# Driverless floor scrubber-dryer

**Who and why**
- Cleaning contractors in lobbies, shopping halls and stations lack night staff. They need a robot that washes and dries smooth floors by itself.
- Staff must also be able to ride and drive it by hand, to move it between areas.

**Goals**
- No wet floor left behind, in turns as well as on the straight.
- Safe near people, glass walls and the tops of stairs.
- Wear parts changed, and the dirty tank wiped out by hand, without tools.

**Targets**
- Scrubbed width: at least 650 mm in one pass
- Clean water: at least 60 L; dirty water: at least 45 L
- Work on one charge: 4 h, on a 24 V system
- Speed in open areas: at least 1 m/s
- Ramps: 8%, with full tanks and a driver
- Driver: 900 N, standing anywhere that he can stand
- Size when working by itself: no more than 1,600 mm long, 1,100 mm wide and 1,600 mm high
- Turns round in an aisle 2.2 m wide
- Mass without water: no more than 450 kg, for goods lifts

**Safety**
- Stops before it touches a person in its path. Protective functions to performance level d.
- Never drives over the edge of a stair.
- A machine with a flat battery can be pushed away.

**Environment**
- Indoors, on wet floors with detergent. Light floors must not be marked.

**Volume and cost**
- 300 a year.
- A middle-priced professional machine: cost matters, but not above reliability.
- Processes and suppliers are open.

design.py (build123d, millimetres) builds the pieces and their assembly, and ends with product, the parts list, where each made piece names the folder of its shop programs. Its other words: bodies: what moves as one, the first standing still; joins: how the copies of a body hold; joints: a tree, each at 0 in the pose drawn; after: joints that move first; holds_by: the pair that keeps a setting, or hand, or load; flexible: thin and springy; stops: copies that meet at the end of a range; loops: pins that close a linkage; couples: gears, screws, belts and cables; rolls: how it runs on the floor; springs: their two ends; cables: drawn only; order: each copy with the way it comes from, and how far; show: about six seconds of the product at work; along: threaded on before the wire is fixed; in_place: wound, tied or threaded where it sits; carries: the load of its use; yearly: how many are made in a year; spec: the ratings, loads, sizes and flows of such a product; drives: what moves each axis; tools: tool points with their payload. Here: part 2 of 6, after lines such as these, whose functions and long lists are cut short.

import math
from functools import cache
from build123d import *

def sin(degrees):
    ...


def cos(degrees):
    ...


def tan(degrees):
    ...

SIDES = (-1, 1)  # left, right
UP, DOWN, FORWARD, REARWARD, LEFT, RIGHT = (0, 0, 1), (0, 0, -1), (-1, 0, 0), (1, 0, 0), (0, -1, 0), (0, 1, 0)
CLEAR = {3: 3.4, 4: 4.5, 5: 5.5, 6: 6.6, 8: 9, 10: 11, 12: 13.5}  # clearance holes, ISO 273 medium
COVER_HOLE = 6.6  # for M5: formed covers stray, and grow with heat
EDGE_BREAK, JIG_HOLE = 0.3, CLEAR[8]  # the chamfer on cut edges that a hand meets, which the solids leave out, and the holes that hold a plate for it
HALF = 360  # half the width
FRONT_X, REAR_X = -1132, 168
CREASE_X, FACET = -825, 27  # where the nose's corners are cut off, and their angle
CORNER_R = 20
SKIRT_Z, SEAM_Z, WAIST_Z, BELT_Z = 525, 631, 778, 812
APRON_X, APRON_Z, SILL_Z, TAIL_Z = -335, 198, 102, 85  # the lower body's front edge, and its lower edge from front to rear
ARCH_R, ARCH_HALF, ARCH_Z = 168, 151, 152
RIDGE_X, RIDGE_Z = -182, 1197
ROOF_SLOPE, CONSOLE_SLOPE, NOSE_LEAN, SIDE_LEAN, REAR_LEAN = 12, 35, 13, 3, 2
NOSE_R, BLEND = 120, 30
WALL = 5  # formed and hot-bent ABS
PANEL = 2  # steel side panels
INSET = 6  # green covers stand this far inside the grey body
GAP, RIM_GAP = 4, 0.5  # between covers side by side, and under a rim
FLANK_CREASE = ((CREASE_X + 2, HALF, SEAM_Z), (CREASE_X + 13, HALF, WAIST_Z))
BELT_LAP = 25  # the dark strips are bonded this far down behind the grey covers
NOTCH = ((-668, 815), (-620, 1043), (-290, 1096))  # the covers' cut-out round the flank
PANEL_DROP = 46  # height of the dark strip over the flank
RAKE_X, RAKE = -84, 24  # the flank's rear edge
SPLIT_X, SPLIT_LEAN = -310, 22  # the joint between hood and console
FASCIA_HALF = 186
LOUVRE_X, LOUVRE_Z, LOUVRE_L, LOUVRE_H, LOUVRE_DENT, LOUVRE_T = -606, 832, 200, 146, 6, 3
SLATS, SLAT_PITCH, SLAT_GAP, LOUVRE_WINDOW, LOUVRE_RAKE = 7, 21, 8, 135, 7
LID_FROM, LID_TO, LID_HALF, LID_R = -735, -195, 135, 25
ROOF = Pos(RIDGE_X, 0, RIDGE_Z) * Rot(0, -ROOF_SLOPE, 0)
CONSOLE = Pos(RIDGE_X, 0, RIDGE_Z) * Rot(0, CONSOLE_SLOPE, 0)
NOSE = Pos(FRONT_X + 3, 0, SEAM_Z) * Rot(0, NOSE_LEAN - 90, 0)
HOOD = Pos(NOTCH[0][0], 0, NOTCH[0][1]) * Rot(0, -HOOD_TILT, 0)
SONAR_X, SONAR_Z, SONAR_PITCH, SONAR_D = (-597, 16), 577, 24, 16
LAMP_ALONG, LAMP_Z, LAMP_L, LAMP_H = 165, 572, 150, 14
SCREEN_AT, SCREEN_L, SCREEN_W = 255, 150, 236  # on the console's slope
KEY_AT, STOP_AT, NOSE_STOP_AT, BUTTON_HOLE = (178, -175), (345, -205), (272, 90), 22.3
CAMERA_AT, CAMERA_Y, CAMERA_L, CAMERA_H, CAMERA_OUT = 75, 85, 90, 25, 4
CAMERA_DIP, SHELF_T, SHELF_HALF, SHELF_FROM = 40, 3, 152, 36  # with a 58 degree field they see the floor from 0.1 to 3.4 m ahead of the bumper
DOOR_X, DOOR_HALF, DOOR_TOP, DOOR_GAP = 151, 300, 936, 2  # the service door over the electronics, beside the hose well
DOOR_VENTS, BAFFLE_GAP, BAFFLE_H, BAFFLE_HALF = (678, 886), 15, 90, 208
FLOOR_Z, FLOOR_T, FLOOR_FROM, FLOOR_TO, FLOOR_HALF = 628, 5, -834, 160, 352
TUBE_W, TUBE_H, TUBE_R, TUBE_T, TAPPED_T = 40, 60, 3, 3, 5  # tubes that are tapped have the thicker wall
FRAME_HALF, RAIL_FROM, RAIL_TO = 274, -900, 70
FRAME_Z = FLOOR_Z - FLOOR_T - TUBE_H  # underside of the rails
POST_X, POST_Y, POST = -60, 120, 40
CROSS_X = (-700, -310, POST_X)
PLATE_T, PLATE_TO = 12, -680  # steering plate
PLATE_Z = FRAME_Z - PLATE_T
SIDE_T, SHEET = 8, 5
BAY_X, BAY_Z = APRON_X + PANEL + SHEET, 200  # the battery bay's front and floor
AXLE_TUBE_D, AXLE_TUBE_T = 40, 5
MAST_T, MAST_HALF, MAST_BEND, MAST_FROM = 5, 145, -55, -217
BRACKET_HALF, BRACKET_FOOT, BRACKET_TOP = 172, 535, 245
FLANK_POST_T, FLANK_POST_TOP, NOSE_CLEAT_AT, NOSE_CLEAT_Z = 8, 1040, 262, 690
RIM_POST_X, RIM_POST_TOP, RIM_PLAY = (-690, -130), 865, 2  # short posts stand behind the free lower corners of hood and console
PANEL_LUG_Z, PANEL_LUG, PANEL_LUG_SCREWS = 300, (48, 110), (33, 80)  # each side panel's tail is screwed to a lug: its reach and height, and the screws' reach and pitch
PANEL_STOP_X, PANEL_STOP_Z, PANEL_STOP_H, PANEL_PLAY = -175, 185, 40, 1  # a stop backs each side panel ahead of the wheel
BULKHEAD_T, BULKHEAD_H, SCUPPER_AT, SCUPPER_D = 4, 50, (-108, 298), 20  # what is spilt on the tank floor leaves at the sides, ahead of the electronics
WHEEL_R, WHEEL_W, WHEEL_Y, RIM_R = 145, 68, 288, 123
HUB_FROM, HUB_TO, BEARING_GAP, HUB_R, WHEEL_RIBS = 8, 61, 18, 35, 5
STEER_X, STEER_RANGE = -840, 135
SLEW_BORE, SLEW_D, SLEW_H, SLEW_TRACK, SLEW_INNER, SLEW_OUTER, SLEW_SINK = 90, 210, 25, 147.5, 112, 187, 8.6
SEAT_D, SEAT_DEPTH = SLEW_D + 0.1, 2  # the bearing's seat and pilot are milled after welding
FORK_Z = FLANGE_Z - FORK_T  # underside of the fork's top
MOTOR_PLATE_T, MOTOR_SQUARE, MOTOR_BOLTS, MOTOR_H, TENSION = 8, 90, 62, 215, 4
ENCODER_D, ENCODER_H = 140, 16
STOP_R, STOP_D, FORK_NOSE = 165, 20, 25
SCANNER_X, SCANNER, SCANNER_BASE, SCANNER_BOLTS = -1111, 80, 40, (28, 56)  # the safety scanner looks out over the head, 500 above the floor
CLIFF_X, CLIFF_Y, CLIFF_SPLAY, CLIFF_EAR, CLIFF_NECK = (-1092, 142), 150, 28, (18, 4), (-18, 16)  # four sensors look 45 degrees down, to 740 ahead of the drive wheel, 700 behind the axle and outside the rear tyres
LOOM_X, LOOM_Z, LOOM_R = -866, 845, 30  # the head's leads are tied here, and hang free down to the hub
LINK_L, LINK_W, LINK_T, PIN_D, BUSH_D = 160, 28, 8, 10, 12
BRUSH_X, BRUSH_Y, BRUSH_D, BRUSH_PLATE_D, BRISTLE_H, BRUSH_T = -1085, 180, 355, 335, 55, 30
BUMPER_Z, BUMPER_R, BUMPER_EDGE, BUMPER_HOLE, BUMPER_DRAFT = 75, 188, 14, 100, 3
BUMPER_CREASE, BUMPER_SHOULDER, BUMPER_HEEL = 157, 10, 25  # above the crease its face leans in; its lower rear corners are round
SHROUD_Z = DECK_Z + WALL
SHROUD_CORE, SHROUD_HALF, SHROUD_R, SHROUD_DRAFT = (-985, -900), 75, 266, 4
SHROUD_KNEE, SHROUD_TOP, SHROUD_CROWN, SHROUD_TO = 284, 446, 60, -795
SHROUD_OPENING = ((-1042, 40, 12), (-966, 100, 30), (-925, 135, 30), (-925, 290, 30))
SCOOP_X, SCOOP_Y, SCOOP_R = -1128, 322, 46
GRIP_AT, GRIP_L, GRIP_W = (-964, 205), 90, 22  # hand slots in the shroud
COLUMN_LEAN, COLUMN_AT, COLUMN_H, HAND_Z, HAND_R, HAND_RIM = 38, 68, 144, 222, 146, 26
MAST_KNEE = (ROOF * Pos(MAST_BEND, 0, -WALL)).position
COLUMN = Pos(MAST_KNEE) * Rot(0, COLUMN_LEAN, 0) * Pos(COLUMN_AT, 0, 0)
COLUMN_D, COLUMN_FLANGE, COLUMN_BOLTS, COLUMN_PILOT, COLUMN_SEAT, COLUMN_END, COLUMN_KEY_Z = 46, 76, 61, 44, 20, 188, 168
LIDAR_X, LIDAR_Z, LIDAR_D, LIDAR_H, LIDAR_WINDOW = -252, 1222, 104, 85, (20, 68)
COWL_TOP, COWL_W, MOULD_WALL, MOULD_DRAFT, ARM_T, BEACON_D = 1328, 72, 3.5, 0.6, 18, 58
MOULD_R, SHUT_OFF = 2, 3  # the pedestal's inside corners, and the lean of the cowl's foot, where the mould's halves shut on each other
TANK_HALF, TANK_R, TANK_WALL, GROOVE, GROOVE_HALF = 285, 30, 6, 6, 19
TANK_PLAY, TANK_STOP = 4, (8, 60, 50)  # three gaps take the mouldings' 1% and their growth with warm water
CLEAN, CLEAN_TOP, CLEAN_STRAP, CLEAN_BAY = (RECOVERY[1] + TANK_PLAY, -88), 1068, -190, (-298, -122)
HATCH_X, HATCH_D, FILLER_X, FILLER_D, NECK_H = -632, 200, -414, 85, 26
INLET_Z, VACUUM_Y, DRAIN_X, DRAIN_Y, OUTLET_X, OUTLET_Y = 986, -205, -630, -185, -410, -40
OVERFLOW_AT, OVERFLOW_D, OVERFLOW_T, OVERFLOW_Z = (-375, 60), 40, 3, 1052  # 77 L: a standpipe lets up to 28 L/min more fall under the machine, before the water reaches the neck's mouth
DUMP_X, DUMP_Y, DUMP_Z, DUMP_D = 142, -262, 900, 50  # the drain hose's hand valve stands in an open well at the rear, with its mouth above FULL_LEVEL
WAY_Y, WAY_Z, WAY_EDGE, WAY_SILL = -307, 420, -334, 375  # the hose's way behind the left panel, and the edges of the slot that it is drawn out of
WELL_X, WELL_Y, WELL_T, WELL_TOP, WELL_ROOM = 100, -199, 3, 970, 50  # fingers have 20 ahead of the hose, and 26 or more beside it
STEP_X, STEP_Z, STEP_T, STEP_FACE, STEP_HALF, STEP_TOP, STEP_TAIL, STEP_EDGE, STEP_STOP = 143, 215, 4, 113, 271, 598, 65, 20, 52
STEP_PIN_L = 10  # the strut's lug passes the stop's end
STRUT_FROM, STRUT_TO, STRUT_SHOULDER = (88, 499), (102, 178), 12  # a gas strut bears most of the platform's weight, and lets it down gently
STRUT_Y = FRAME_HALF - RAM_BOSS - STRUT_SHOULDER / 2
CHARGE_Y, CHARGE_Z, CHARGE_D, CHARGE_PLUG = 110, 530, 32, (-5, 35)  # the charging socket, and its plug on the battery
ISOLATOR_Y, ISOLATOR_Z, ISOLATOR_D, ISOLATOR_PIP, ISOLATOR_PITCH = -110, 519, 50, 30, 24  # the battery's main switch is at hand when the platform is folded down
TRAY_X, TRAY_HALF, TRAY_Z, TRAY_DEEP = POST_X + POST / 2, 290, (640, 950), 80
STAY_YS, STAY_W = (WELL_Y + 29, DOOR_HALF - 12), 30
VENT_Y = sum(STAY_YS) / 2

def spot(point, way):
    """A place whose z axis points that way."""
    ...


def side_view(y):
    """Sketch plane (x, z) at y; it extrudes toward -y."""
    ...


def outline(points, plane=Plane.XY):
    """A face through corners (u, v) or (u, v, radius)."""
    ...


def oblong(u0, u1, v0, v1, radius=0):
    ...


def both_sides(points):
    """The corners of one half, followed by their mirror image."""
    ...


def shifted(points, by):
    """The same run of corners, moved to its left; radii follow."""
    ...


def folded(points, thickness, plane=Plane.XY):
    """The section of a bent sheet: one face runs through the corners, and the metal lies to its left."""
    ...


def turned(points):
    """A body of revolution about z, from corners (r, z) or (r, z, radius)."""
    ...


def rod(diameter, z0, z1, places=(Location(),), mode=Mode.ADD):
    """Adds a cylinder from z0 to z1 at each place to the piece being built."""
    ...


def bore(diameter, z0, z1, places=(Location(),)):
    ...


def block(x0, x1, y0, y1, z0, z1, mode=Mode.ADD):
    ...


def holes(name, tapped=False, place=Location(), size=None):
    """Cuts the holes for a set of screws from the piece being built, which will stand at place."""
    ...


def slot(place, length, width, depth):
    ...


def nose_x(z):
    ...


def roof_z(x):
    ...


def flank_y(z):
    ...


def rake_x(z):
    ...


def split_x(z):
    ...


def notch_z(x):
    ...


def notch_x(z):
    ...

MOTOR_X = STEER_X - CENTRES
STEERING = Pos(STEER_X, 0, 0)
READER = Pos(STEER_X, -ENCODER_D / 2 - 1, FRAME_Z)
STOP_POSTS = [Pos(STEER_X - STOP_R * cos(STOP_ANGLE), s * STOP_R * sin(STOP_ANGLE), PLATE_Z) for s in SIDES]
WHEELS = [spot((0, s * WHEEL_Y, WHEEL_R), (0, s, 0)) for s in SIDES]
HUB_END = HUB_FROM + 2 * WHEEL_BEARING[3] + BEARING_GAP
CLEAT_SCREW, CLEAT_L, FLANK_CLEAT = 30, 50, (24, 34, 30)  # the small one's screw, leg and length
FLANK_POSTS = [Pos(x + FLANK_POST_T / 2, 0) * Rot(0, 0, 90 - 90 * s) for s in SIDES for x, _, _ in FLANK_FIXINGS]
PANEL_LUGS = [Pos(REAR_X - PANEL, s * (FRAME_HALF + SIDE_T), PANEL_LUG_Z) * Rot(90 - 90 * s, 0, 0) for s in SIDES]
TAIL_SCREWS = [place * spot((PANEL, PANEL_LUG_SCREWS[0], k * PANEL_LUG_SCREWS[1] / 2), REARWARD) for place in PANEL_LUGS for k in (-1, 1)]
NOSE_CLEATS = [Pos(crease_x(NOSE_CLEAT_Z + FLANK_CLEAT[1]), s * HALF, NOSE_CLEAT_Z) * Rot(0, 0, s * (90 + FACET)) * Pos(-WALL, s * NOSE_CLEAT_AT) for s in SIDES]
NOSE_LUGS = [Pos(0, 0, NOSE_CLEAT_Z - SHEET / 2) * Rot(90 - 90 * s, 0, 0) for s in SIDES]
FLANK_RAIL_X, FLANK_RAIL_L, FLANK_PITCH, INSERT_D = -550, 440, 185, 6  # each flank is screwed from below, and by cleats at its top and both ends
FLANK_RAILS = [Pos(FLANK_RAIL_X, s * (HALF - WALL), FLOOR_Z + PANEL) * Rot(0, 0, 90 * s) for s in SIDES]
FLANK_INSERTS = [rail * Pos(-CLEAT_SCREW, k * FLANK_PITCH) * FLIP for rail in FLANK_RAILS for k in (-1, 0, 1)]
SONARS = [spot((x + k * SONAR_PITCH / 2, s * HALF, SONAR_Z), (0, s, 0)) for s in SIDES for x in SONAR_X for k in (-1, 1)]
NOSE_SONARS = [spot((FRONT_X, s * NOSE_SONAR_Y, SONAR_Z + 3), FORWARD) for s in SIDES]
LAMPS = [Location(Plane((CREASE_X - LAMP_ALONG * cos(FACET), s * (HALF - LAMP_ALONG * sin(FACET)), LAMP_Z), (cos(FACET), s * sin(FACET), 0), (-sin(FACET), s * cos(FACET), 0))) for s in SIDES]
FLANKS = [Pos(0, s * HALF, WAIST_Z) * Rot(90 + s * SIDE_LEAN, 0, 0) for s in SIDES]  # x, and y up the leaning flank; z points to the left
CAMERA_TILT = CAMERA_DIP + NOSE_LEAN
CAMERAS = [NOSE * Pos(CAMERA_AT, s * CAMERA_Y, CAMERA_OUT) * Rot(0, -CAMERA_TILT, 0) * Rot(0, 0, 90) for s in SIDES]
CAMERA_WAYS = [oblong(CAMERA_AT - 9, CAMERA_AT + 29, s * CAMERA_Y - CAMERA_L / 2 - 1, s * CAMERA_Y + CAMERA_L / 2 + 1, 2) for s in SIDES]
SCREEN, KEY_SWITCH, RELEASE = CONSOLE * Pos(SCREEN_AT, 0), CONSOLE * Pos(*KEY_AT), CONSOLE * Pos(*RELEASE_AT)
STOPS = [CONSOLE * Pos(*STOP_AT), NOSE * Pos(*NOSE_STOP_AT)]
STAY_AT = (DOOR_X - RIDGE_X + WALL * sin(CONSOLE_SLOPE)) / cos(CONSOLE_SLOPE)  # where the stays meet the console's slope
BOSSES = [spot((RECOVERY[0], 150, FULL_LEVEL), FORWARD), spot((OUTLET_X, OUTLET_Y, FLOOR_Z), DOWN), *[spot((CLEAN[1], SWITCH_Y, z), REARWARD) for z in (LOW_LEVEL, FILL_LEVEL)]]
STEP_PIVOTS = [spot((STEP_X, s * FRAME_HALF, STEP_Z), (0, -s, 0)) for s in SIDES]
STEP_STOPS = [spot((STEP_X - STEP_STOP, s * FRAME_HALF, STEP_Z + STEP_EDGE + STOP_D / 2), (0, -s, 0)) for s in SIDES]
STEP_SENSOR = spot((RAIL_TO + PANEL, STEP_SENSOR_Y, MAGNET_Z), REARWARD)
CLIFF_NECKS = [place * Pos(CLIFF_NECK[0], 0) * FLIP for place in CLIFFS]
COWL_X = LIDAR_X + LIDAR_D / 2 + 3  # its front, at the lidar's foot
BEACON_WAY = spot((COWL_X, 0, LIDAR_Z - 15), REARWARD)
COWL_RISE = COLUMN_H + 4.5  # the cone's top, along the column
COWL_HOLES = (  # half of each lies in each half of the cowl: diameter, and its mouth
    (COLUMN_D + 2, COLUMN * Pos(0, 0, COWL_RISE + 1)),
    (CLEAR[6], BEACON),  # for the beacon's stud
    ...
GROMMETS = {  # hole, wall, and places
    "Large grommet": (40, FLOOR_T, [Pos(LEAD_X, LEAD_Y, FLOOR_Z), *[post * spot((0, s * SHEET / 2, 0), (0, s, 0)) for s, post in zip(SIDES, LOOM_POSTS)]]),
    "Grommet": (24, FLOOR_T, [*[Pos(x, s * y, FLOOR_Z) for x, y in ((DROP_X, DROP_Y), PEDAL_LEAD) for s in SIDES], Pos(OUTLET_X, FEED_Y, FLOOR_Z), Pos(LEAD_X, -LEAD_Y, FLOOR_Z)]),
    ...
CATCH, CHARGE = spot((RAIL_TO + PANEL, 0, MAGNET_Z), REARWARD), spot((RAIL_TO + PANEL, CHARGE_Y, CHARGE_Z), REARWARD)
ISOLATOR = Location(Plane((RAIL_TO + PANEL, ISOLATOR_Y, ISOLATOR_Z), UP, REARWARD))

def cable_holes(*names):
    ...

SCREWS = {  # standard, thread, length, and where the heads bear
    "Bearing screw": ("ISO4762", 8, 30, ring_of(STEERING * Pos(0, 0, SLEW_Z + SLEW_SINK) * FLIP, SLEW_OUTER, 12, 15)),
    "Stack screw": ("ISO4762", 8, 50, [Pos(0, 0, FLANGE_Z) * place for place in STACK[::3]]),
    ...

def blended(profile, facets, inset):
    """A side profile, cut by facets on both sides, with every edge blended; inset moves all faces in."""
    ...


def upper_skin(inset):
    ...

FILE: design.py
@cache
def middle_skin(inset):
    low, high = SKIRT_Z, RIDGE_Z
    profile = [(REAR_X, low), (REAR_X, high), (nose_x(high), high), (nose_x(low), low)]
    foot, head = FLANK_CREASE
    corner = (foot[0] - 100 * cos(FACET), HALF - 100 * sin(FACET), SEAM_Z)
    return blended(profile, [(foot, head, (0, HALF, SEAM_Z)), (head, (0, HALF, WAIST_Z), (0, flank_y(high), high)), (foot, head, corner)], inset)


def louvre_frame(grow):
    """The louvre's raked rectangle on the flank, grown all round."""
    x, z, rake = LOUVRE_X, LOUVRE_Z - WAIST_Z, tan(LOUVRE_RAKE)
    return [(x + u + v * rake, z + v + u * rake * 0.7) for u, v in oblong(-grow, LOUVRE_L + grow, -grow, LOUVRE_H + grow)]


def louvre_slats():
    return [Pos(LOUVRE_X + (10 + k * SLAT_PITCH) * tan(LOUVRE_RAKE), LOUVRE_Z - WAIST_Z + 10 + k * SLAT_PITCH) * Rot(0, 0, LOUVRE_RAKE * 0.7) for k in range(SLATS)]


@cache
def flank_skin(inset):
    """The left flank's face, with the shallow recess round its louvre."""
    with BuildPart() as skin:
        add(middle_skin(inset))
        grow = 5 + inset * tan(17.5)
        rims = [(-LOUVRE_DENT - inset, grow), (1, grow + (LOUVRE_DENT + inset + 1) / tan(35))]
        loft([outline([(*p, by + 4) for p in louvre_frame(by)], Plane(FLANKS[0] * Pos(0, 0, z))) for z, by in rims], ruled=True, mode=Mode.SUBTRACT)
        for z, radius in ((-LOUVRE_DENT - inset, 6 + inset), (-inset, 11 - inset)):
            level = Plane(FLANKS[0] * Pos(LOUVRE_X + LOUVRE_L / 2, LOUVRE_Z - WAIST_Z + LOUVRE_H / 2, z))
            fillet([e for e in skin.edges() if all(abs(p.Z) < 0.01 and p.length < 170 for p in (level.to_local_coords(e @ t) for t in (0, 0.5, 1)))], radius)
    return skin.part


HOOD_EDGE = [(notch_x(SEAM_Z), SEAM_Z), (*NOTCH[1], 12), (SPLIT_X, notch_z(SPLIT_X)), (split_x(RIDGE_Z), RIDGE_Z)]
CONSOLE_EDGE = [(split_x(RIDGE_Z + 10) + GAP, RIDGE_Z + 10), (SPLIT_X + GAP, notch_z(SPLIT_X)), (rake_x(NOTCH[2][1]) + GAP, NOTCH[2][1], 12), (rake_x(BELT_Z) + GAP, BELT_Z)]
FLANK_TOP = [(x, notch_z(x) - PANEL_DROP) for x in (NOTCH[1][0] - 6, NOTCH[2][0] + 22)]
FLANK_EDGE = [(RAKE_X, SEAM_Z), (rake_x(FLANK_TOP[1][1]), FLANK_TOP[1][1], 6), (notch_x(FLANK_TOP[0][1]) + GAP, FLANK_TOP[0][1], 6), (notch_x(WAIST_Z) + GAP, WAIST_Z, 8), (FRONT_X - 10, WAIST_Z)]
LID_OPENING = oblong(LID_FROM, LID_TO, -LID_HALF, LID_HALF, LID_R)
SCREEN_OPENING = oblong(SCREEN_AT - SCREEN_L / 2, SCREEN_AT + SCREEN_L / 2, -SCREEN_W / 2, SCREEN_W / 2, 8)
COLUMN_OPENING = (CONSOLE.inverse() * COLUMN * Pos(0, 0, 44)).position.X, COLUMN_FLANGE + 8
LAND_HALF = flank_y(BELT_Z + 28) - INSET  # hood and console lie on an upright land at the rim while they are trimmed
DOOR_CUT = Plane((DOOR_X + WALL, 0, DOOR_TOP + DOOR_GAP), RIGHT, (1, 0, -0.1))  # square to the moulding's front wall, on which it lies for this cut
WELL_RISE = WELL_TOP - DOOR_TOP
DOOR_WAY = [(DUMP_Y - WELL_ROOM, WAIST_Z - DOOR_TOP), (DUMP_Y - WELL_ROOM, WELL_RISE, 10), (WELL_Y, WELL_RISE, 10), (WELL_Y, 0, 8), (DOOR_HALF + DOOR_GAP, 0, 10), (DOOR_HALF + DOOR_GAP, WAIST_Z - DOOR_TOP)]  # for hose well and door


@cache
def make_hood():
    with BuildPart() as shell:
        add(upper_skin(0))
        add(upper_skin(WALL), mode=Mode.SUBTRACT)
        extrude(outline([*HOOD_EDGE, (FRONT_X - 10, RIDGE_Z), (FRONT_X - 10, SEAM_Z)], Plane.XZ), amount=LAND_HALF, both=True, mode=Mode.INTERSECT)
        extrude(outline(LID_OPENING, Plane(ROOF)), amount=2 * WALL, both=True, mode=Mode.SUBTRACT)
        bore(BUTTON_HOLE, 2, -2 * WALL, STOPS[1:])
        holes("Hood screw", size=COVER_HOLE)
        holes("Hinge screw")
    with BuildPart() as hood:  # its rim is its own z = 0
        add(HOOD.inverse() * shell.part)
        split(bisect_by=Plane.XY)
    return hood.part


@cache
def make_console():
    with BuildPart() as console:
        add(upper_skin(0))
        add(upper_skin(WALL), mode=Mode.SUBTRACT)
        extrude(outline([*CONSOLE_EDGE, (REAR_X, BELT_Z), (REAR_X, RIDGE_Z + 10)], Plane.XZ), amount=LAND_HALF, both=True, mode=Mode.INTERSECT)
        extrude(outline(SCREEN_OPENING, Plane(CONSOLE)), amount=2 * WALL, both=True, mode=Mode.SUBTRACT)
        bore(COLUMN_OPENING[1], 2, -4 * WALL, [CONSOLE * Pos(COLUMN_OPENING[0], 0)])
        bore(BUTTON_HOLE, 2, -2 * WALL, [STOPS[0], KEY_SWITCH, RELEASE])
        extrude(outline(DOOR_WAY, DOOR_CUT), amount=45, both=True, mode=Mode.SUBTRACT)
        cable_holes("Mast grommet")
        holes("Screen screw")
        for name in ("Console screw", "Pedestal screw"):
            holes(name, size=COVER_HOLE)
    return console.part


def louvre_window():
    """The opening in the flank: a window, and the slots' tails behind it."""
    a, _, _, d = louvre_frame(-2)
    along = Vector(cos(LOUVRE_RAKE * 0.7), sin(LOUVRE_RAKE * 0.7)) * LOUVRE_WINDOW
    with BuildSketch(Plane.XZ.shift_origin((0, 0, WAIST_Z))) as window:
        add(outline([(*a, 4), (a[0] + along.X, a[1] + along.Y, 4), (d[0] + along.X, d[1] + along.Y, 4), (*d, 4)]))
        with Locations(*[p * Pos(LOUVRE_L - 50, 0) for p in louvre_slats()]):
            SlotOverall(90, SLAT_GAP - 1)
    return window.sketch


@cache
def make_left_flank():
    with BuildPart() as flank:
        add(flank_skin(0))
        add(flank_skin(WALL), mode=Mode.SUBTRACT)
        extrude(outline([*FLANK_EDGE, (FRONT_X - 10, SEAM_Z)], side_view(-FASCIA_HALF - GAP)), amount=HALF, mode=Mode.INTERSECT)
        extrude(louvre_window(), amount=HALF, mode=Mode.SUBTRACT)
    return flank.part


def make_right_flank():
    with BuildPart() as flank:
        add(mirror(make_left_flank(), Plane.XZ, mode=Mode.PRIVATE))
    return flank.part


def make_louvre():
    with BuildPart() as louvre:
        extrude(outline([(*p, 5) for p in louvre_frame(5)]), amount=LOUVRE_T)
        for place in louvre_slats():
            slot(place * Pos(LOUVRE_L / 2, 0), LOUVRE_L - 10, SLAT_GAP, 2 * LOUVRE_T)
    return louvre.part


def make_top_strip():
    """The dark strip over each flank; its lower edge is bonded behind the flank."""
    low, high = FLANK_TOP[0][1] - 3, FLANK_TOP[1][1] - 18
    edge = [(notch_x(low) + GAP, low), (rake_x(high), high), (rake_x(NOTCH[2][1] - 2), NOTCH[2][1] - 2, 12), (NOTCH[1][0] + GAP, NOTCH[1][1] - 2, 12)]
    with BuildPart() as strip:
        extrude(outline([(x, z - WAIST_Z, *r) for x, z, *r in edge]), amount=WALL)
    return strip.part


def corner_plan(inset, end):
    return shifted([(NOTCH[2][0], -HALF), (REAR_X, -HALF, CORNER_R), (REAR_X, end)], inset)


def ahead_of_rake():
    return outline([(rake_x(z) + GAP, z) for z in (SKIRT_Z, RIDGE_Z)] + [(FRONT_X, RIDGE_Z), (FRONT_X, SKIRT_Z)], Plane.XZ)


def rear_corner(end):
    """A left corner whose rear face ends at y = end."""
    with BuildPart() as corner:
        extrude(folded(corner_plan(0, end), WALL, Plane.XY.offset(SEAM_Z)), amount=WAIST_Z - SEAM_Z)
        extrude(ahead_of_rake(), amount=HALF + 1, mode=Mode.SUBTRACT)
    return corner.part


def make_left_corner():
    return rear_corner(WAY_EDGE)


def make_right_corner():
    with BuildPart() as corner:
        add(mirror(rear_corner(-DOOR_HALF - DOOR_GAP), Plane.XZ, mode=Mode.PRIVATE))
    return corner.part


def rear_belt(end):
    with BuildPart() as belt:
        extrude(folded(corner_plan(WALL, end), WALL, Plane.XY.offset(WAIST_Z - BELT_LAP)), amount=BELT_Z - RIM_GAP - WAIST_Z + BELT_LAP)
        extrude(ahead_of_rake(), amount=HALF, mode=Mode.SUBTRACT)
    return belt.part


def make_left_rear_belt():
    return rear_belt(WAY_EDGE)


def make_right_rear_belt():
    with BuildPart() as belt:
        add(mirror(rear_belt(-DOOR_HALF - DOOR_GAP), Plane.XZ, mode=Mode.PRIVATE))
    return belt.part


def make_service_door():
    with BuildPart() as door:
        extrude(outline(oblong(WELL_Y, DOOR_HALF, FLOOR_Z + DOOR_GAP, DOOR_TOP, 8), Plane.YZ.offset(DOOR_X)), amount=WALL)
        with BuildSketch(Plane.YZ.offset(DOOR_X)):  # air comes in low, and leaves high
            with Locations(*[(VENT_Y, z) for z in DOOR_VENTS]):
                with GridLocations(102, 16, 4, 3):
                    SlotOverall(90, 7)
        extrude(amount=WALL, mode=Mode.SUBTRACT)
        holes("Door screw", size=COVER_HOLE)
    return door.part


def make_door_baffle():
    """Stands behind a field of vents: air goes over it, and spray runs back out."""
    low = -BAFFLE_H / 2
    with BuildPart() as baffle:
        extrude(folded([(0, low), (0, low + 22, 2 * WALL), (-BAFFLE_GAP, low + 22 + BAFFLE_GAP, WALL), (-BAFFLE_GAP, -low)], WALL, Plane.XZ), amount=BAFFLE_HALF, both=True)
    return baffle.part


@cache
def make_left_belt():
    crease, reach = FLANK_CREASE[1][0] + 2, 290
    plan = shifted([(crease - reach * cos(FACET), reach * sin(FACET) - HALF), (crease, -HALF, BLEND), (NOTCH[1][0], -HALF)], WALL)
    low = WAIST_Z - BELT_LAP
    with BuildPart() as belt:
        extrude(folded(plan, WALL, Plane.XY.offset(low)), amount=3 * BELT_LAP)
        split(bisect_by=Plane(HOOD).offset(-RIM_GAP), keep=Keep.BOTTOM)
        block(NOTCH[0][0] - GAP, 0, -HALF, 0, SEAM_Z, RIDGE_Z, Mode.SUBTRACT)
    return belt.part


def make_right_belt():
    with BuildPart() as belt:
        add(mirror(make_left_belt(), Plane.XZ, mode=Mode.PRIVATE))
    return belt.part


def scanner_way():
    extrude(outline(oblong(-SCANNER / 2 - 3, SCANNER / 2 + 3, SKIRT_Z - 10, PLATE_Z + 1, 2), Plane.YZ.offset(FRONT_X - 1)), amount=PANEL + SHEET + 2, mode=Mode.SUBTRACT)


@cache
def side_panel():
    """The left panel, as far as the right one mirrors it. Its edges at nose and tail are rounded to 0.5 before painting, which is not drawn."""
    top, bend, tab = FLOOR_Z - PANEL, 2 * PANEL, 38
    nose_y = HALF - (CREASE_X - FRONT_X) * tan(FACET)
    plan = [(FRONT_X, -1), (FRONT_X, -nose_y, CORNER_R), (CREASE_X, -HALF, CORNER_R), (REAR_X, -HALF, CORNER_R), (REAR_X, -FRAME_HALF - 2)]
    edge = [(FRONT_X - 1, SKIRT_Z), (APRON_X + bend, SKIRT_Z, 8), (APRON_X + bend, APRON_Z, 4), (-ARCH_HALF, SILL_Z, 4), (-ARCH_HALF, TAIL_Z), (REAR_X + 1, TAIL_Z), (REAR_X + 1, top), (FRONT_X - 1, top)]
    with BuildPart() as panel:
        extrude(folded(plan, PANEL), amount=top)
        extrude(outline(edge, Plane.XZ), amount=HALF + 1, mode=Mode.INTERSECT)
        with BuildSketch(Plane.XZ):  # wheel arch
            with Locations((0, ARCH_Z)):
                Circle(ARCH_R)
            Rectangle(2 * ARCH_R, 2 * ARCH_Z)
            Rectangle(2 * ARCH_HALF - 4, 2 * SKIRT_Z, mode=Mode.INTERSECT)
        extrude(amount=HALF + 1, mode=Mode.SUBTRACT)
        block(-ARCH_HALF - 1, 0, -HALF - 1, 0, 0, SILL_Z - 1, Mode.SUBTRACT)
        extrude(folded([(-TANK_HALF - 27, top + bend), (-HALF, top + bend, bend), (-HALF, top - 1)], PANEL, Plane.YZ.offset(CREASE_X + 28)), amount=WELL_X - CREASE_X - 35)  # top flange
        extrude(folded([(APRON_X, tab - HALF), (APRON_X, -HALF, bend), (APRON_X + bend + 1, -HALF)], PANEL, Plane.XY.offset(APRON_Z + 17)), amount=150)  # front tab
        bore(SONAR_D + 0.5, 2, -2 * PANEL, SONARS + NOSE_SONARS)
        scanner_way()
        slot(LAMPS[0], LAMP_L + 1, LAMP_H + 1, 2 * PANEL)
        holes("Lamp screw")
        holes("Panel screw")
        bore(COVER_HOLE, 0, -PANEL, TAIL_SCREWS)  # wide, since they lie across the bends from the others
        holes("Cleat screw")
        holes("Flank screw")
    return panel.part


HOSE_SLOT = [(WAY_EDGE, FLOOR_Z - 2 * PANEL), (WAY_EDGE, WAY_SILL, 14), (-FRAME_HALF - 2, WAY_SILL)]  # the drain hose is drawn out here


def make_left_panel():
    with BuildPart() as panel:
        add(side_panel())
        extrude(outline([(WAY_EDGE, FLOOR_Z), HOSE_SLOT[1], (0, WAY_SILL), (0, FLOOR_Z)], Plane.YZ.offset(REAR_X)), amount=-PANEL, mode=Mode.SUBTRACT)
    return panel.part


def make_right_panel():
    with BuildPart() as panel:
        add(mirror(side_panel(), Plane.XZ, mode=Mode.PRIVATE))
    return panel.part


def make_fascia():
    with BuildPart() as fascia:
        extrude(outline(oblong(1, WAIST_Z - SEAM_Z + 3, -FASCIA_HALF, FASCIA_HALF, 4)), amount=-WALL)
        for way in CAMERA_WAYS:
            extrude(outline(way), amount=-WALL, mode=Mode.SUBTRACT)
        holes("Camera screw", place=NOSE)
    return fascia.part


def make_lid():
    with BuildPart() as lid:
        extrude(outline(oblong(LID_FROM + 2, LID_TO - 2, 2 - LID_HALF, LID_HALF - 2, LID_R - 2)), amount=-WALL)
        slot(Pos((LID_FROM + LID_TO) / 2, 30 - LID_HALF), 90, 22, 2 * WALL)  # finger slot
        holes("Hinge screw", place=ROOF)
    return lid.part


def make_lid_ledge():
    lap, ledge = 25, 10
    edge = [(LID_FROM - lap, -LID_HALF - lap, LID_R), (MAST_FROM - 10, -LID_HALF - lap, 3), (MAST_FROM - 10, ledge - LID_HALF, 3), (LID_FROM + ledge, ledge - LID_HALF, LID_R), (LID_FROM + ledge, LID_HALF - 40, 3), (LID_FROM - lap, LID_HALF - 40, 3)]
    with BuildPart() as part:
        extrude(outline(edge), amount=-WALL)
    return part.part


def cleat(screw, leg, length, hole):
    with BuildPart() as angle:
        extrude(folded([(-screw - 12, 0), (0, 0, 2 * PANEL), (0, leg)], PANEL, Plane.XZ), amount=length / 2, both=True)
        bore(hole, -1, 2 * PANEL, [Pos(-screw, 0)])
    return angle.part


def make_cleat():
    return cleat(CLEAT_SCREW, 70, CLEAT_L, CLEAR[5])


def make_flank_cleat():
    return cleat(*FLANK_CLEAT, COVER_HOLE)


def make_flank_rail():
    with BuildPart() as rail:
        extrude(folded([(-CLEAT_SCREW - 12, 0), (0, 0, 2 * WALL), (0, 50)], WALL, Plane.XZ), amount=FLANK_RAIL_L / 2, both=True)
        bore(INSERT_D, 0, -WALL, [FLANK_RAILS[0].inverse() * place for place in FLANK_INSERTS[:3]])
    return rail.part


def dome(profile, x0, x1, half):
    """A profile (r, z) carried round a rectangle from x0 to x1."""
    low, high = profile[0][1], profile[-1][1]
    with BuildPart() as body:
        for x, y, turn, length in ((x1, half, 0, 2 * half), (x0, half, 90, x1 - x0), (x0, -half, 180, 2 * half), (x1, -half, 270, x1 - x0)):
            face = Pos(x, y) * Rot(0, 0, turn) * outline([(0, low), *profile], Plane.XZ)
            revolve(face, Axis((x, y, 0), UP), 90)
            extrude(face, amount=length)
        block(x0, x1, -half, half, low, high)
    return body.part


@cache
def shroud_skin(inset):
    low = SHROUD_Z - 30
    wall_r = lambda z: SHROUD_R - (z - SHROUD_Z) * tan(SHROUD_DRAFT)
    profile = shifted([(wall_r(low), low), (wall_r(SHROUD_KNEE), SHROUD_KNEE, 35), (SHROUD_CROWN, SHROUD_TOP, 130), (0, SHROUD_TOP)], inset)
    scoop = [(0, low - 5), (SCOOP_R + inset - 3, low - 5), (SCOOP_R + inset + 19, SHROUD_TOP), (0, SHROUD_TOP)]
    with BuildPart() as skin:
        add(dome(profile, *SHROUD_CORE, SHROUD_HALF))
        with Locations(*[Pos(SCOOP_X, s * SCOOP_Y) * Rot(0, 0, 90 * s) for s in SIDES]):
            add(turned(scoop), mode=Mode.SUBTRACT)
        fillet([e for e in skin.edges(Select.NEW) if e.center().Z > low + 2], 12 - inset)
    return skin.part


GRIPS = [Pos(GRIP_AT[0], s * GRIP_AT[1]) * Rot(0, 0, 90) for s in SIDES]
SHROUD_EDGE = both_sides([*SHROUD_OPENING, (SHROUD_TO + 30, SHROUD_OPENING[-1][1])])


@cache
def make_shroud():
    with BuildPart() as shroud:
        add(shroud_skin(0))
        add(shroud_skin(WALL), mode=Mode.SUBTRACT)
        block(2 * FRONT_X, SHROUD_TO, -HALF, HALF, SHROUD_Z + RIM_GAP, SKIRT_Z, Mode.INTERSECT)
        extrude(outline(SHROUD_EDGE), amount=SKIRT_Z, mode=Mode.SUBTRACT)
        for grip in GRIPS:
            slot(grip, GRIP_L, GRIP_W, SKIRT_Z)
    return shroud.part


@cache
def bumper_skin(inset):
    low = BUMPER_Z - 30
    wall_r = lambda z: BUMPER_R + (SHROUD_Z - z) * tan(BUMPER_DRAFT)
    profile = shifted([(wall_r(low), low), (wall_r(BUMPER_CREASE), BUMPER_CREASE, 2 * WALL), (BUMPER_R - BUMPER_SHOULDER, SHROUD_Z, BUMPER_EDGE), (0, SHROUD_Z)], inset)
    return dome(profile, BRUSH_X, BRUSH_X + 10, BRUSH_Y)


BUMPER_OPENING = oblong(BRUSH_X - BUMPER_HOLE, BRUSH_X + 2 * BUMPER_HOLE, -BRUSH_Y - BUMPER_HOLE, BRUSH_Y + BUMPER_HOLE, BUMPER_HOLE - 10)
BUMPER_END = [(BRUSH_X + 5, BUMPER_Z + 2 * BUMPER_HEEL), (BRUSH_X + 5, BUMPER_Z, BUMPER_HEEL), (BRUSH_X + 5 - 2 * BUMPER_HEEL, BUMPER_Z)]


def make_bumper():
    """A soft skin: it gives, and presses the safety edge behind it."""
    with BuildPart() as bumper:
        add(bumper_skin(0))
        add(bumper_skin(WALL), mode=Mode.SUBTRACT)
        extrude(outline([(BUMPER_END[0][0], SKIRT_Z), BUMPER_END[1], (2 * FRONT_X, BUMPER_Z), (2 * FRONT_X, SKIRT_Z)], Plane.XZ), amount=2 * HALF, both=True, mode=Mode.INTERSECT)
        extrude(outline(BUMPER_OPENING), amount=SKIRT_Z, mode=Mode.SUBTRACT)
        holes("Bumper screw", size=COVER_HOLE)
    return bumper.part


@cache
def cowl_skin(inset):
    """The left half of the cowl: a cone round the column, and a spine whose arm carries the beacon over the lidar."""
    low, arm, tip, top = RIDGE_Z - 60, COWL_TOP - ARM_T, LIDAR_X - 26, COWL_RISE - inset
    front = lambda z: COWL_X - (z - LIDAR_Z) * tan(1)
    spine = [(-172, low), (-110, 1235), (-121, 1277, 30), (-157, 1298, 25), (-168, COWL_TOP, 14), (tip, COWL_TOP, 8), (tip, arm, 8), (front(arm), arm, 2), (front(low), low)]
    ridge = [(RIDGE_X - 150, roof_z(RIDGE_X - 150)), (RIDGE_X - 150, low - 60), (RIDGE_X + 150, low - 60), (RIDGE_X + 150, RIDGE_Z - 150 * tan(CONSOLE_SLOPE)), (RIDGE_X, RIDGE_Z, BLEND)]
    with BuildPart() as skin:
        extrude(outline(shifted(spine, inset), Plane.XZ), amount=COWL_W / 2 - inset, taper=MOULD_DRAFT)
        fillet([e for e in skin.faces().sort_by(Axis.Y)[0].edges() if e.center().Z > 1230 and e.center().X < -140 or e.center().Z > 1255 or e.center().X < COWL_X + 6], 6 - inset)
        with Locations(COLUMN):
            add(turned([(0, 25), (46 - inset, 25), (38 - inset, top, 5 - inset), (0, top + 2)]))
        split(bisect_by=Plane.XZ)
        if not inset:  # it stands open on the console
            extrude(outline(ridge, Plane.XZ), amount=COWL_W, taper=-SHUT_OFF, mode=Mode.SUBTRACT)
    return skin.part


@cache
def make_left_cowl():
    with BuildPart() as cowl:
        add(cowl_skin(0))
        add(cowl_skin(MOULD_WALL), mode=Mode.SUBTRACT)
        for d, mouth in COWL_HOLES:
            bore(d, 2, -MOULD_WALL - 1, [mouth])
    return cowl.part


def make_right_cowl():
    with BuildPart() as cowl:
        add(mirror(make_left_cowl(), Plane.XZ, mode=Mode.PRIVATE))
    return cowl.part


@cache
def pedestal_skin(inset):
    """The lidar's foot, with a tail that is bonded to the cowl."""
    low, top, corner = RIDGE_Z - 60, LIDAR_Z - inset, MOULD_R + MOULD_WALL - inset
    back, flange_top = Plane((COWL_X - inset, 0, LIDAR_Z), z_dir=(-cos(1), 0, -sin(1))), Plane(ROOF).offset(MOULD_WALL)
    with BuildPart() as skin:
        extrude(outline(oblong(LIDAR_X, COWL_X + 10, inset - 28, 28 - inset), Plane.XY.offset(top)), amount=low - top, taper=-2)
        split(bisect_by=back)
        fillet(skin.edges().filter_by_position(Axis.Z, low + 1, top + 1), corner)
        with Locations((LIDAR_X, 0)):
            add(turned([(0, low), (LIDAR_D / 2 + 17 - inset, low), (LIDAR_D / 2 + 3 - inset, top, corner), (0, top)]))
        split(bisect_by=back)
        if not inset:
            with BuildPart(mode=Mode.PRIVATE) as flange:
                extrude(outline(oblong(-320, -248, -85, 85, 12), Plane.XY.offset(low)), amount=LIDAR_Z - low, taper=1)
                split(bisect_by=flange_top, keep=Keep.BOTTOM)
            add(flange.part)
            split(bisect_by=Plane(ROOF))
            wall = skin.faces().filter_by(GeomType.CONE).sort_by(SortBy.AREA)[-1]
            fillet(wall.edges().filter_by(lambda edge: flange_top.contains(edge @ 0.5, 0.01)), MOULD_R)
    return skin.part


def pedestal_moulding():
    with BuildPart() as moulding:
        add(pedestal_skin(0))
        add(pedestal_skin(MOULD_WALL), mode=Mode.SUBTRACT)
        with Locations((LIDAR_X, 0, LIDAR_Z)):  # for the lidar's plug
            Cone(12.2, 11.8, 2 * MOULD_WALL + 2, mode=Mode.SUBTRACT)
        holes("Lidar screw")
    return moulding.part


def make_pedestal():
    with BuildPart() as pedestal:
        add(pedestal_moulding())
        bore(12, -MOULD_WALL - 6, 1, [BEACON_WAY])
        holes("Pedestal screw", size=COVER_HOLE)
    return pedestal.part


# Chassis


def box_tube(width, height, wall, length):
    """Rectangular hollow section along x, from x = 0."""
    with BuildPart() as tube:
        with BuildSketch(Plane.YZ):
            RectangleRounded(width, height, wall + TUBE_R)
            RectangleRounded(width - 2 * wall, height - 2 * wall, TUBE_R, mode=Mode.SUBTRACT)
        extrude(amount=length)
    return tube.part


CROSS_L = 2 * (FRAME_HALF - TUBE_W)
RAILS = [Pos(RAIL_FROM, s * (FRAME_HALF - TUBE_W / 2), FRAME_Z + TUBE_H / 2) for s in SIDES]
*CROSS_TUBES, REAR_TUBE = [Pos(x, -CROSS_L / 2, FRAME_Z + TUBE_H / 2) * Rot(0, 0, 90) for x in (*CROSS_X, RAIL_TO - TUBE_W / 2)]
POSTS = [Pos(POST_X, s * POST_Y, FLOOR_Z) * Rot(0, -90, 0) for s in SIDES]
POST_L = MAST_KNEE.Z - (POST_X - MAST_KNEE.X) * tan(COLUMN_LEAN) - MAST_T / cos(COLUMN_LEAN) - FLOOR_Z


def make_rail():
    return box_tube(TUBE_W, TUBE_H, TUBE_T, RAIL_TO - RAIL_FROM)


def make_cross_tube():
    return box_tube(TUBE_W, TUBE_H, TUBE_T, CROSS_L)

def make_rear_tube():
    with BuildPart() as tube:
        add(box_tube(TUBE_W, TUBE_H, TAPPED_T, CROSS_L))
        holes("Wall screw", True, REAR_TUBE)
    return tube.part


def make_post():
    with BuildPart() as post:
        add(box_tube(POST, POST, TAPPED_T, POST_L + POST))
        split(bisect_by=Plane((POST_L, 0, 0), z_dir=(cos(COLUMN_LEAN), 0, -sin(COLUMN_LEAN))), keep=Keep.BOTTOM)
        holes("Tray screw", True, POSTS[0])
    return post.part


def make_steering_plate():
    half = MOTOR_SQUARE / 2 + 1
    edge = both_sides([(PLATE_TO, -FRAME_HALF + 6), (RAIL_FROM, -FRAME_HALF + 6), (FRONT_X + PANEL + SHEET, -BRACKET_HALF + 12)])
    with BuildPart() as plate:
        extrude(outline(edge, Plane.XY.offset(PLATE_Z)), amount=PLATE_T)
        bore(SLEW_TRACK + 12.5, PLATE_Z, FRAME_Z, [STEERING])
        bore(SEAT_D, PLATE_Z, PLATE_Z + SEAT_DEPTH, [STEERING])
        extrude(outline(oblong(MOTOR_X - half - TENSION, MOTOR_X + half + TENSION, -half, half, 8)), amount=FLOOR_Z, mode=Mode.SUBTRACT)
        bore(12.4, 0, PLATE_T, STOP_POSTS)
        cable_holes("Nose grommet")
        bore(4, 0, -ENCODER_H - PLATE_T, SCREWS["Reader screw"][3])
        bore(10, 0, PLATE_T, CLIFF_NECKS)
        bore(4, 0, -CLIFF_EAR[1] - PLATE_T, SCREWS["Cliff screw"][3][:4])
        for name in ("Bearing screw", "Tension screw", "Pump screw", "Guard screw"):
            holes(name, True)
        holes("Scanner screw")
    return plate.part


def make_floor():
    with BuildPart() as floor:
        extrude(outline(oblong(FLOOR_FROM, FLOOR_TO, -FLOOR_HALF, FLOOR_HALF, 12), Plane.XY.offset(FLOOR_Z)), amount=-FLOOR_T)
        bore(92, FRAME_Z, FLOOR_Z, [Pos(DRAIN_X, DRAIN_Y)])
        bore(SLEW_BORE + 20, FRAME_Z, FLOOR_Z, [STEERING])  # the cables swing here
        extrude(outline(oblong(STEER_X - 20, STEER_X + 20, READER.position.Y - 54, 0, 6)), amount=FLOOR_Z, mode=Mode.SUBTRACT)  # the way to the encoder's reader
        for x, y in ((OUTLET_X, OUTLET_Y), OVERFLOW_AT):
            slot(Pos(x - 9, y, FLOOR_Z), 70, 52, FLOOR_T)
        bore(SCUPPER_D, FRAME_Z, FLOOR_Z, [Pos(SCUPPER_AT[0], s * SCUPPER_AT[1]) for s in SIDES])
        bore(10, 0, FLOOR_T, CLIFF_NECKS)
        extrude(outline(oblong(WELL_X + 6, REAR_X + 20, -HALF - 20, -FRAME_HALF - 6, 12)), amount=FLOOR_Z, mode=Mode.SUBTRACT)  # the drain hose comes up here
        for place in SCREWS["Stand screw"][3]:  # slots let the blower stand where the tank puts its duct
            slot(place, CLEAR[5] + 2 * TANK_PLAY, CLEAR[5], 2 * FLOOR_T)
        cable_holes("Large grommet", "Grommet", "Hose grommet")
        holes("Flank screw")
        for name in ("Cleat screw", "Strap screw", "Stay screw", "Well screw", "Cliff screw", "Tilt screw"):
            holes(name, True)
    return floor.part


def make_tank_stop():
    thickness, width, height = TANK_STOP
    with BuildPart() as stop:
        extrude(outline([(-width / 2, 0), (width / 2, 0), (width / 2, height, 8), (-width / 2, height, 8)], Plane.YZ), amount=thickness)
    return stop.part


def make_bulkhead():
    """It is welded tight across the floor, and is the clean tank's rear stop."""
    half, top = TANK_HALF + 26, FLOOR_Z + BULKHEAD_H
    with BuildPart() as bulkhead:
        extrude(outline([(-half, FLOOR_Z), (half, FLOOR_Z), (half, top, 8), (-half, top, 8)], Plane.YZ.offset(CLEAN[1] + TANK_PLAY)), amount=BULKHEAD_T)
        bore(52, 0, TANK_PLAY + BULKHEAD_T, BOSSES[2:3])
    return bulkhead.part


POST_FOOT, POST_BACK = TANK_HALF + 5, HALF - 37
POST_LEG = [(HALF - 33, FLOOR_Z + 70, 12), (POST_FOOT, FLOOR_Z + 37, 10), (POST_FOOT, FLOOR_Z), (POST_FOOT + 21, FLOOR_Z), (POST_FOOT + 21, FLOOR_Z + 11, 4), (HALF - 12, FLOOR_Z + 27, 10), (HALF - 12, WAIST_Z)]


def make_flank_post():
    """It stands between tank and panel, and goes round the outside of the cable lanes."""
    louvre, top = LOUVRE_Z - 17, FLANK_POST_TOP
    outer = [(flank_y(louvre) - 16, louvre), (flank_y(top) - 16, top, 6)]
    inner = [(POST_FOOT + 14, top, 6), (POST_FOOT + 14, top - 50), (POST_BACK, LOOM_Z + 20)]
    with BuildPart() as post:
        extrude(outline(POST_LEG + outer + inner, Plane.YZ), amount=FLANK_POST_T / 2, both=True)
        for place in FLANK_POSTS[2:]:
            holes("Cleat screw", True, place)
    return post.part


def make_rim_post():
    head = [(flank_y(RIM_POST_TOP) - INSET - WALL - RIM_PLAY, RIM_POST_TOP, 6), (POST_BACK, RIM_POST_TOP, 6)]
    with BuildPart() as post:
        extrude(outline(POST_LEG + head, Plane.YZ), amount=FLANK_POST_T / 2, both=True)
    return post.part


def make_panel_lug():
    reach, half = PANEL_LUG[0], PANEL_LUG[1] / 2
    with BuildPart() as plate:
        extrude(outline([(0, -half), (reach, -half, 8), (reach, half, 8), (0, half)], Plane.YZ), amount=-SIDE_T)
        holes("Panel screw", True, PANEL_LUGS[1])
    return plate.part


def make_panel_stop():
    reach, half = HALF - PANEL - PANEL_PLAY - FRAME_HALF - SIDE_T, PANEL_STOP_H / 2
    with BuildPart() as stop:
        extrude(outline([(0, -half), (reach, -half, 6), (reach, half, 6), (0, half)], Plane.YZ), amount=SHEET / 2, both=True)
    return stop.part


def make_nose_lug():
    x = nose_x(NOSE_CLEAT_Z) + (WALL + SHEET) / cos(NOSE_LEAN)
    seat = [(*tuple((NOSE_CLEATS[1] * Pos(u, v)).position)[:2], 6) for u, v in ((-40, -16), (-6, -16), (-6, 16))]
    with BuildPart() as plate:
        extrude(outline([(x, BRACKET_HALF), (x, SHELF_HALF + 3), *seat]), amount=SHEET / 2, both=True)
        holes("Cleat screw", True, NOSE_LUGS[1])
    return plate.part


def make_loom_post():
    foot = FRAME_Z + TUBE_H - LOOM_Z
    with BuildPart() as post:
        extrude(outline([(-LOOM_R - 2, foot), (-4, foot), (-4, -3 * LOOM_R, 20), (LOOM_R, -LOOM_R, 20), (LOOM_R, LOOM_R, 24), (-LOOM_R - 2, LOOM_R, 24)], Plane.XZ), amount=SHEET / 2, both=True)
        bore(GROMMETS["Large grommet"][0], -SHEET, SHEET, [spot((0, 0, 0), RIGHT)])
    return post.part


SIDE_PLATES = [Pos(0, y, 0) for y in (-FRAME_HALF, FRAME_HALF + SIDE_T)]


def make_side_plate():
    back, top = REAR_X - 6, FRAME_Z + TUBE_H - 15
    edge = [(BAY_X, BAY_Z - 15), (-150, 150, 40), (-45, WHEEL_R - 40, 30), (45, WHEEL_R - 40, 30), (back, STEP_Z - 45, 20), (back, top, 8), (BAY_X, top)]
    with BuildPart() as plate:
        extrude(outline(edge, Plane.XZ), amount=SIDE_T)
        extrude(outline(oblong(BAY_X + 60, 10, 300, FRAME_Z - 45, 40), Plane.XZ), amount=SIDE_T, mode=Mode.SUBTRACT)
        home = SIDE_PLATES[0].inverse()
        bore(30.4, 0, -2 * SIDE_T, [home * WHEELS[0]])
        bore(PIN_D + 0.1, 0, -SIDE_T, [home * STEP_PIVOTS[0]])
        bore(12.4, 0, -SIDE_T, [home * STEP_STOPS[0]])
        bore(JIG_HOLE, 0, SIDE_T, [spot((x, 0, z), LEFT) for x in (BAY_X + 30, 40) for z in (BAY_Z + 60, FRAME_Z - 25)])
    return plate.part


def make_front_wall():
    with BuildPart() as wall:
        extrude(outline(oblong(-HALF + 6, HALF - 6, APRON_Z - 4, FRAME_Z, 5), Plane.YZ.offset(BAY_X)), amount=-SHEET)
        cable_holes("Hose grommet")
        holes("Panel screw", True)
    return wall.part


def make_battery_tray():
    with BuildPart() as tray:
        extrude(folded([(RAIL_TO, BAY_Z - 36), (RAIL_TO, BAY_Z, 2 * SHEET), (BAY_X, BAY_Z)], SHEET, Plane.XZ), amount=FRAME_HALF, both=True)
        holes("Battery screw")
        holes("Wall screw", True)
    return tray.part


def make_rear_wall():
    with BuildPart() as wall:
        extrude(outline(oblong(-256, 256, BAY_Z - 34, FLOOR_Z - 8, 6), Plane.YZ.offset(RAIL_TO)), amount=PANEL)
        extrude(outline(oblong(STRUT_Y, FRAME_HALF, STRUT_FROM[1] - 16, STRUT_FROM[1] + 16, 6), Plane.YZ.offset(RAIL_TO)), amount=PANEL, mode=Mode.SUBTRACT)  # it passes the strut's boss
        bore(CLEAR[6], 0, -PANEL, [CATCH])
        bore(CHARGE_D + 0.5, 0, -PANEL, [CHARGE])
        bore(12.5, 0, -PANEL, [STEP_SENSOR])
        bore(ISOLATOR_D + 0.5, 0, -PANEL, [ISOLATOR])
        bore(4.3, 0, -PANEL, [ISOLATOR * Pos(0, ISOLATOR_PIP)])
        holes("Wall screw")
    return wall.part


def make_axle_tube():
    with BuildPart() as tube:
        rod(AXLE_TUBE_D, -FRAME_HALF, FRAME_HALF)
        bore(AXLE_TUBE_D - 2 * AXLE_TUBE_T, -FRAME_HALF, FRAME_HALF)
    return tube.part


STUB_COLLAR, STUB_THREAD = FRAME_HALF + SIDE_T - WHEEL_Y, 26
STUB = [(14.4, STUB_COLLAR - 40), (14.9, STUB_COLLAR - 39.5), (14.9, STUB_COLLAR), (20, STUB_COLLAR), (20, HUB_FROM - 6), (16, HUB_FROM - 2), (16, HUB_FROM), (12.5, HUB_FROM), (12.5, HUB_END - 1.5), (11.5, HUB_END - 0.5)]


def make_stub_axle():
    with BuildPart() as stub:
        add(turned([(0, STUB[0][1]), *STUB, (0, STUB[-1][1])]))
        bore(10, HUB_END, HUB_END - STUB_THREAD)
        bore(8.5, HUB_END, HUB_END - STUB_THREAD - 4)
    return stub.part


def stop_profile(length, spigot):
    return [(STOP_D / 2 - 1, -length), (STOP_D / 2, 1 - length), (STOP_D / 2, 0), (6, 0), (6, spigot - 0.5), (5.5, spigot)]


STOP_POST, STEP_PIN = stop_profile(PLATE_Z - FORK_Z, PLATE_T - 2), stop_profile(STEP_PIN_L, SIDE_T - 2)


def make_stop_post():
    return turned([(0, STOP_POST[0][1]), *STOP_POST, (0, STOP_POST[-1][1])])


def make_step_pin():
    return turned([(0, STEP_PIN[0][1]), *STEP_PIN, (0, STEP_PIN[-1][1])])


def make_mast():
    front, end = (ROOF * Pos(MAST_FROM, 0, -WALL)).position, TRAY_X + 6
    line = [(end, MAST_KNEE.Z - (end - MAST_KNEE.X) * tan(COLUMN_LEAN)), (MAST_KNEE.X, MAST_KNEE.Z, MAST_T + 6), (front.X, front.Z)]
    with BuildPart() as mast:
        extrude(folded(line, MAST_T, Plane.XZ), amount=MAST_HALF, both=True)
        extrude(outline(oblong(MAST_FROM - 1, MAST_FROM + 50, LID_HALF - 25, MAST_HALF + 1), Plane(ROOF)), amount=-3 * WALL, mode=Mode.SUBTRACT)
        extrude(outline(oblong(MAST_FROM - 20, LID_TO, -FILLER_D / 2 - 12, FILLER_D / 2 + 12, 12), Plane(ROOF)), amount=-3 * WALL, mode=Mode.SUBTRACT)  # the way to the filler
        bore(COLUMN_PILOT + 0.4, 1, -MAST_T, [COLUMN])
        cable_holes("Mast grommet")
        for name in ("Column screw", "Pedestal screw", "Hood screw"):
            holes(name, True)
    return mast.part


def make_nose_bracket():
    x, top = FRONT_X + PANEL, (NOSE * Pos(BRACKET_TOP, 0, -WALL)).position
    line = [(top.X, top.Z), (x, top.Z - (top.X - x) / tan(NOSE_LEAN), 2 * SHEET), (x, BRACKET_FOOT)]
    with BuildPart() as bracket:
        extrude(folded(line, SHEET, Plane.XZ), amount=BRACKET_HALF, both=True)
        for way in CAMERA_WAYS:
            extrude(outline(way, Plane(NOSE)), amount=-WALL - SHEET, mode=Mode.SUBTRACT)
        bore(SONAR_D + 0.5, 0, -PANEL - SHEET, NOSE_SONARS)
        scanner_way()
        holes("Camera screw")
        holes("Hood screw", True)
        holes("Panel screw", True)
    return bracket.part


def make_camera_shelf():
    """It lies behind the nose bracket, and carries both cameras on its slope."""
    face = -WALL - SHEET
    front, back = ((NOSE.inverse() * CAMERAS[0] * Pos(0, CAMERA_H / 2, -depth)).position for depth in (0, CAMERA_H + 4))
    knee = front.X + (front.Z - face) * tan(CAMERA_TILT)
    with BuildPart() as shelf:
        extrude(folded([(back.X, back.Z), (knee, face, 2 * SHELF_T), (SHELF_FROM, face)], SHELF_T, Plane.XZ), amount=SHELF_HALF, both=True)
        holes("Camera screw", True, NOSE)
        holes("Shelf screw", place=NOSE)
    return shelf.part


def make_stay():
    top, tip = ((CONSOLE * Pos(u, 0, -WALL)).position for u in (STAY_AT, STAY_AT - 62))
    line = [(DOOR_X - 40, FLOOR_Z), (DOOR_X, FLOOR_Z, 2 * SHEET), (DOOR_X, top.Z, BLEND), (tip.X, tip.Z)]
    with BuildPart() as stay:
        extrude(folded(line, SHEET, Plane.XZ), amount=STAY_W / 2, both=True)
        holes("Stay screw", place=Pos(0, STAY_YS[1]))
        for name in ("Console screw", "Door screw"):
            holes(name, True, Pos(0, STAY_YS[1]))
    return stay.part


def make_hose_well():
    """It shuts the drain hose off from the electronics, and carries its clip."""
    front, left, bend, foot = WELL_X - WELL_T, -HALF + 2 * WALL + 1, 2 * WELL_T, (DUMP_Y - 12, WELL_Y - 8)
    with BuildPart() as well:
        extrude(folded([(WELL_X, left), (WELL_X, WELL_Y, WELL_T), (DOOR_X, WELL_Y)], WELL_T, Plane.XY.offset(FLOOR_Z)), amount=WELL_TOP - FLOOR_Z)
        extrude(outline([(DOOR_X, DOOR_TOP), (DOOR_X, WELL_TOP), (DOOR_X - WELL_RISE, WELL_TOP)], Plane.XZ), amount=HALF, mode=Mode.SUBTRACT)  # under the console's slope
        extrude(outline([(left, WAIST_Z), (left + 18, WELL_TOP), (left, WELL_TOP)], Plane.YZ), amount=DOOR_X, mode=Mode.SUBTRACT)  # and inside its wall
        block(front, WELL_X, foot[0] - WELL_T, foot[1] + WELL_T, FLOOR_Z, FLOOR_Z + bend + WELL_T, Mode.SUBTRACT)  # bend reliefs
        extrude(folded([(front, FLOOR_Z + bend + WELL_T), (front, FLOOR_Z, bend), (WELL_X + 28, FLOOR_Z)], WELL_T, side_view(foot[1])), amount=foot[1] - foot[0])
        holes("Well screw")
        holes("Dump screw", True)
    return well.part
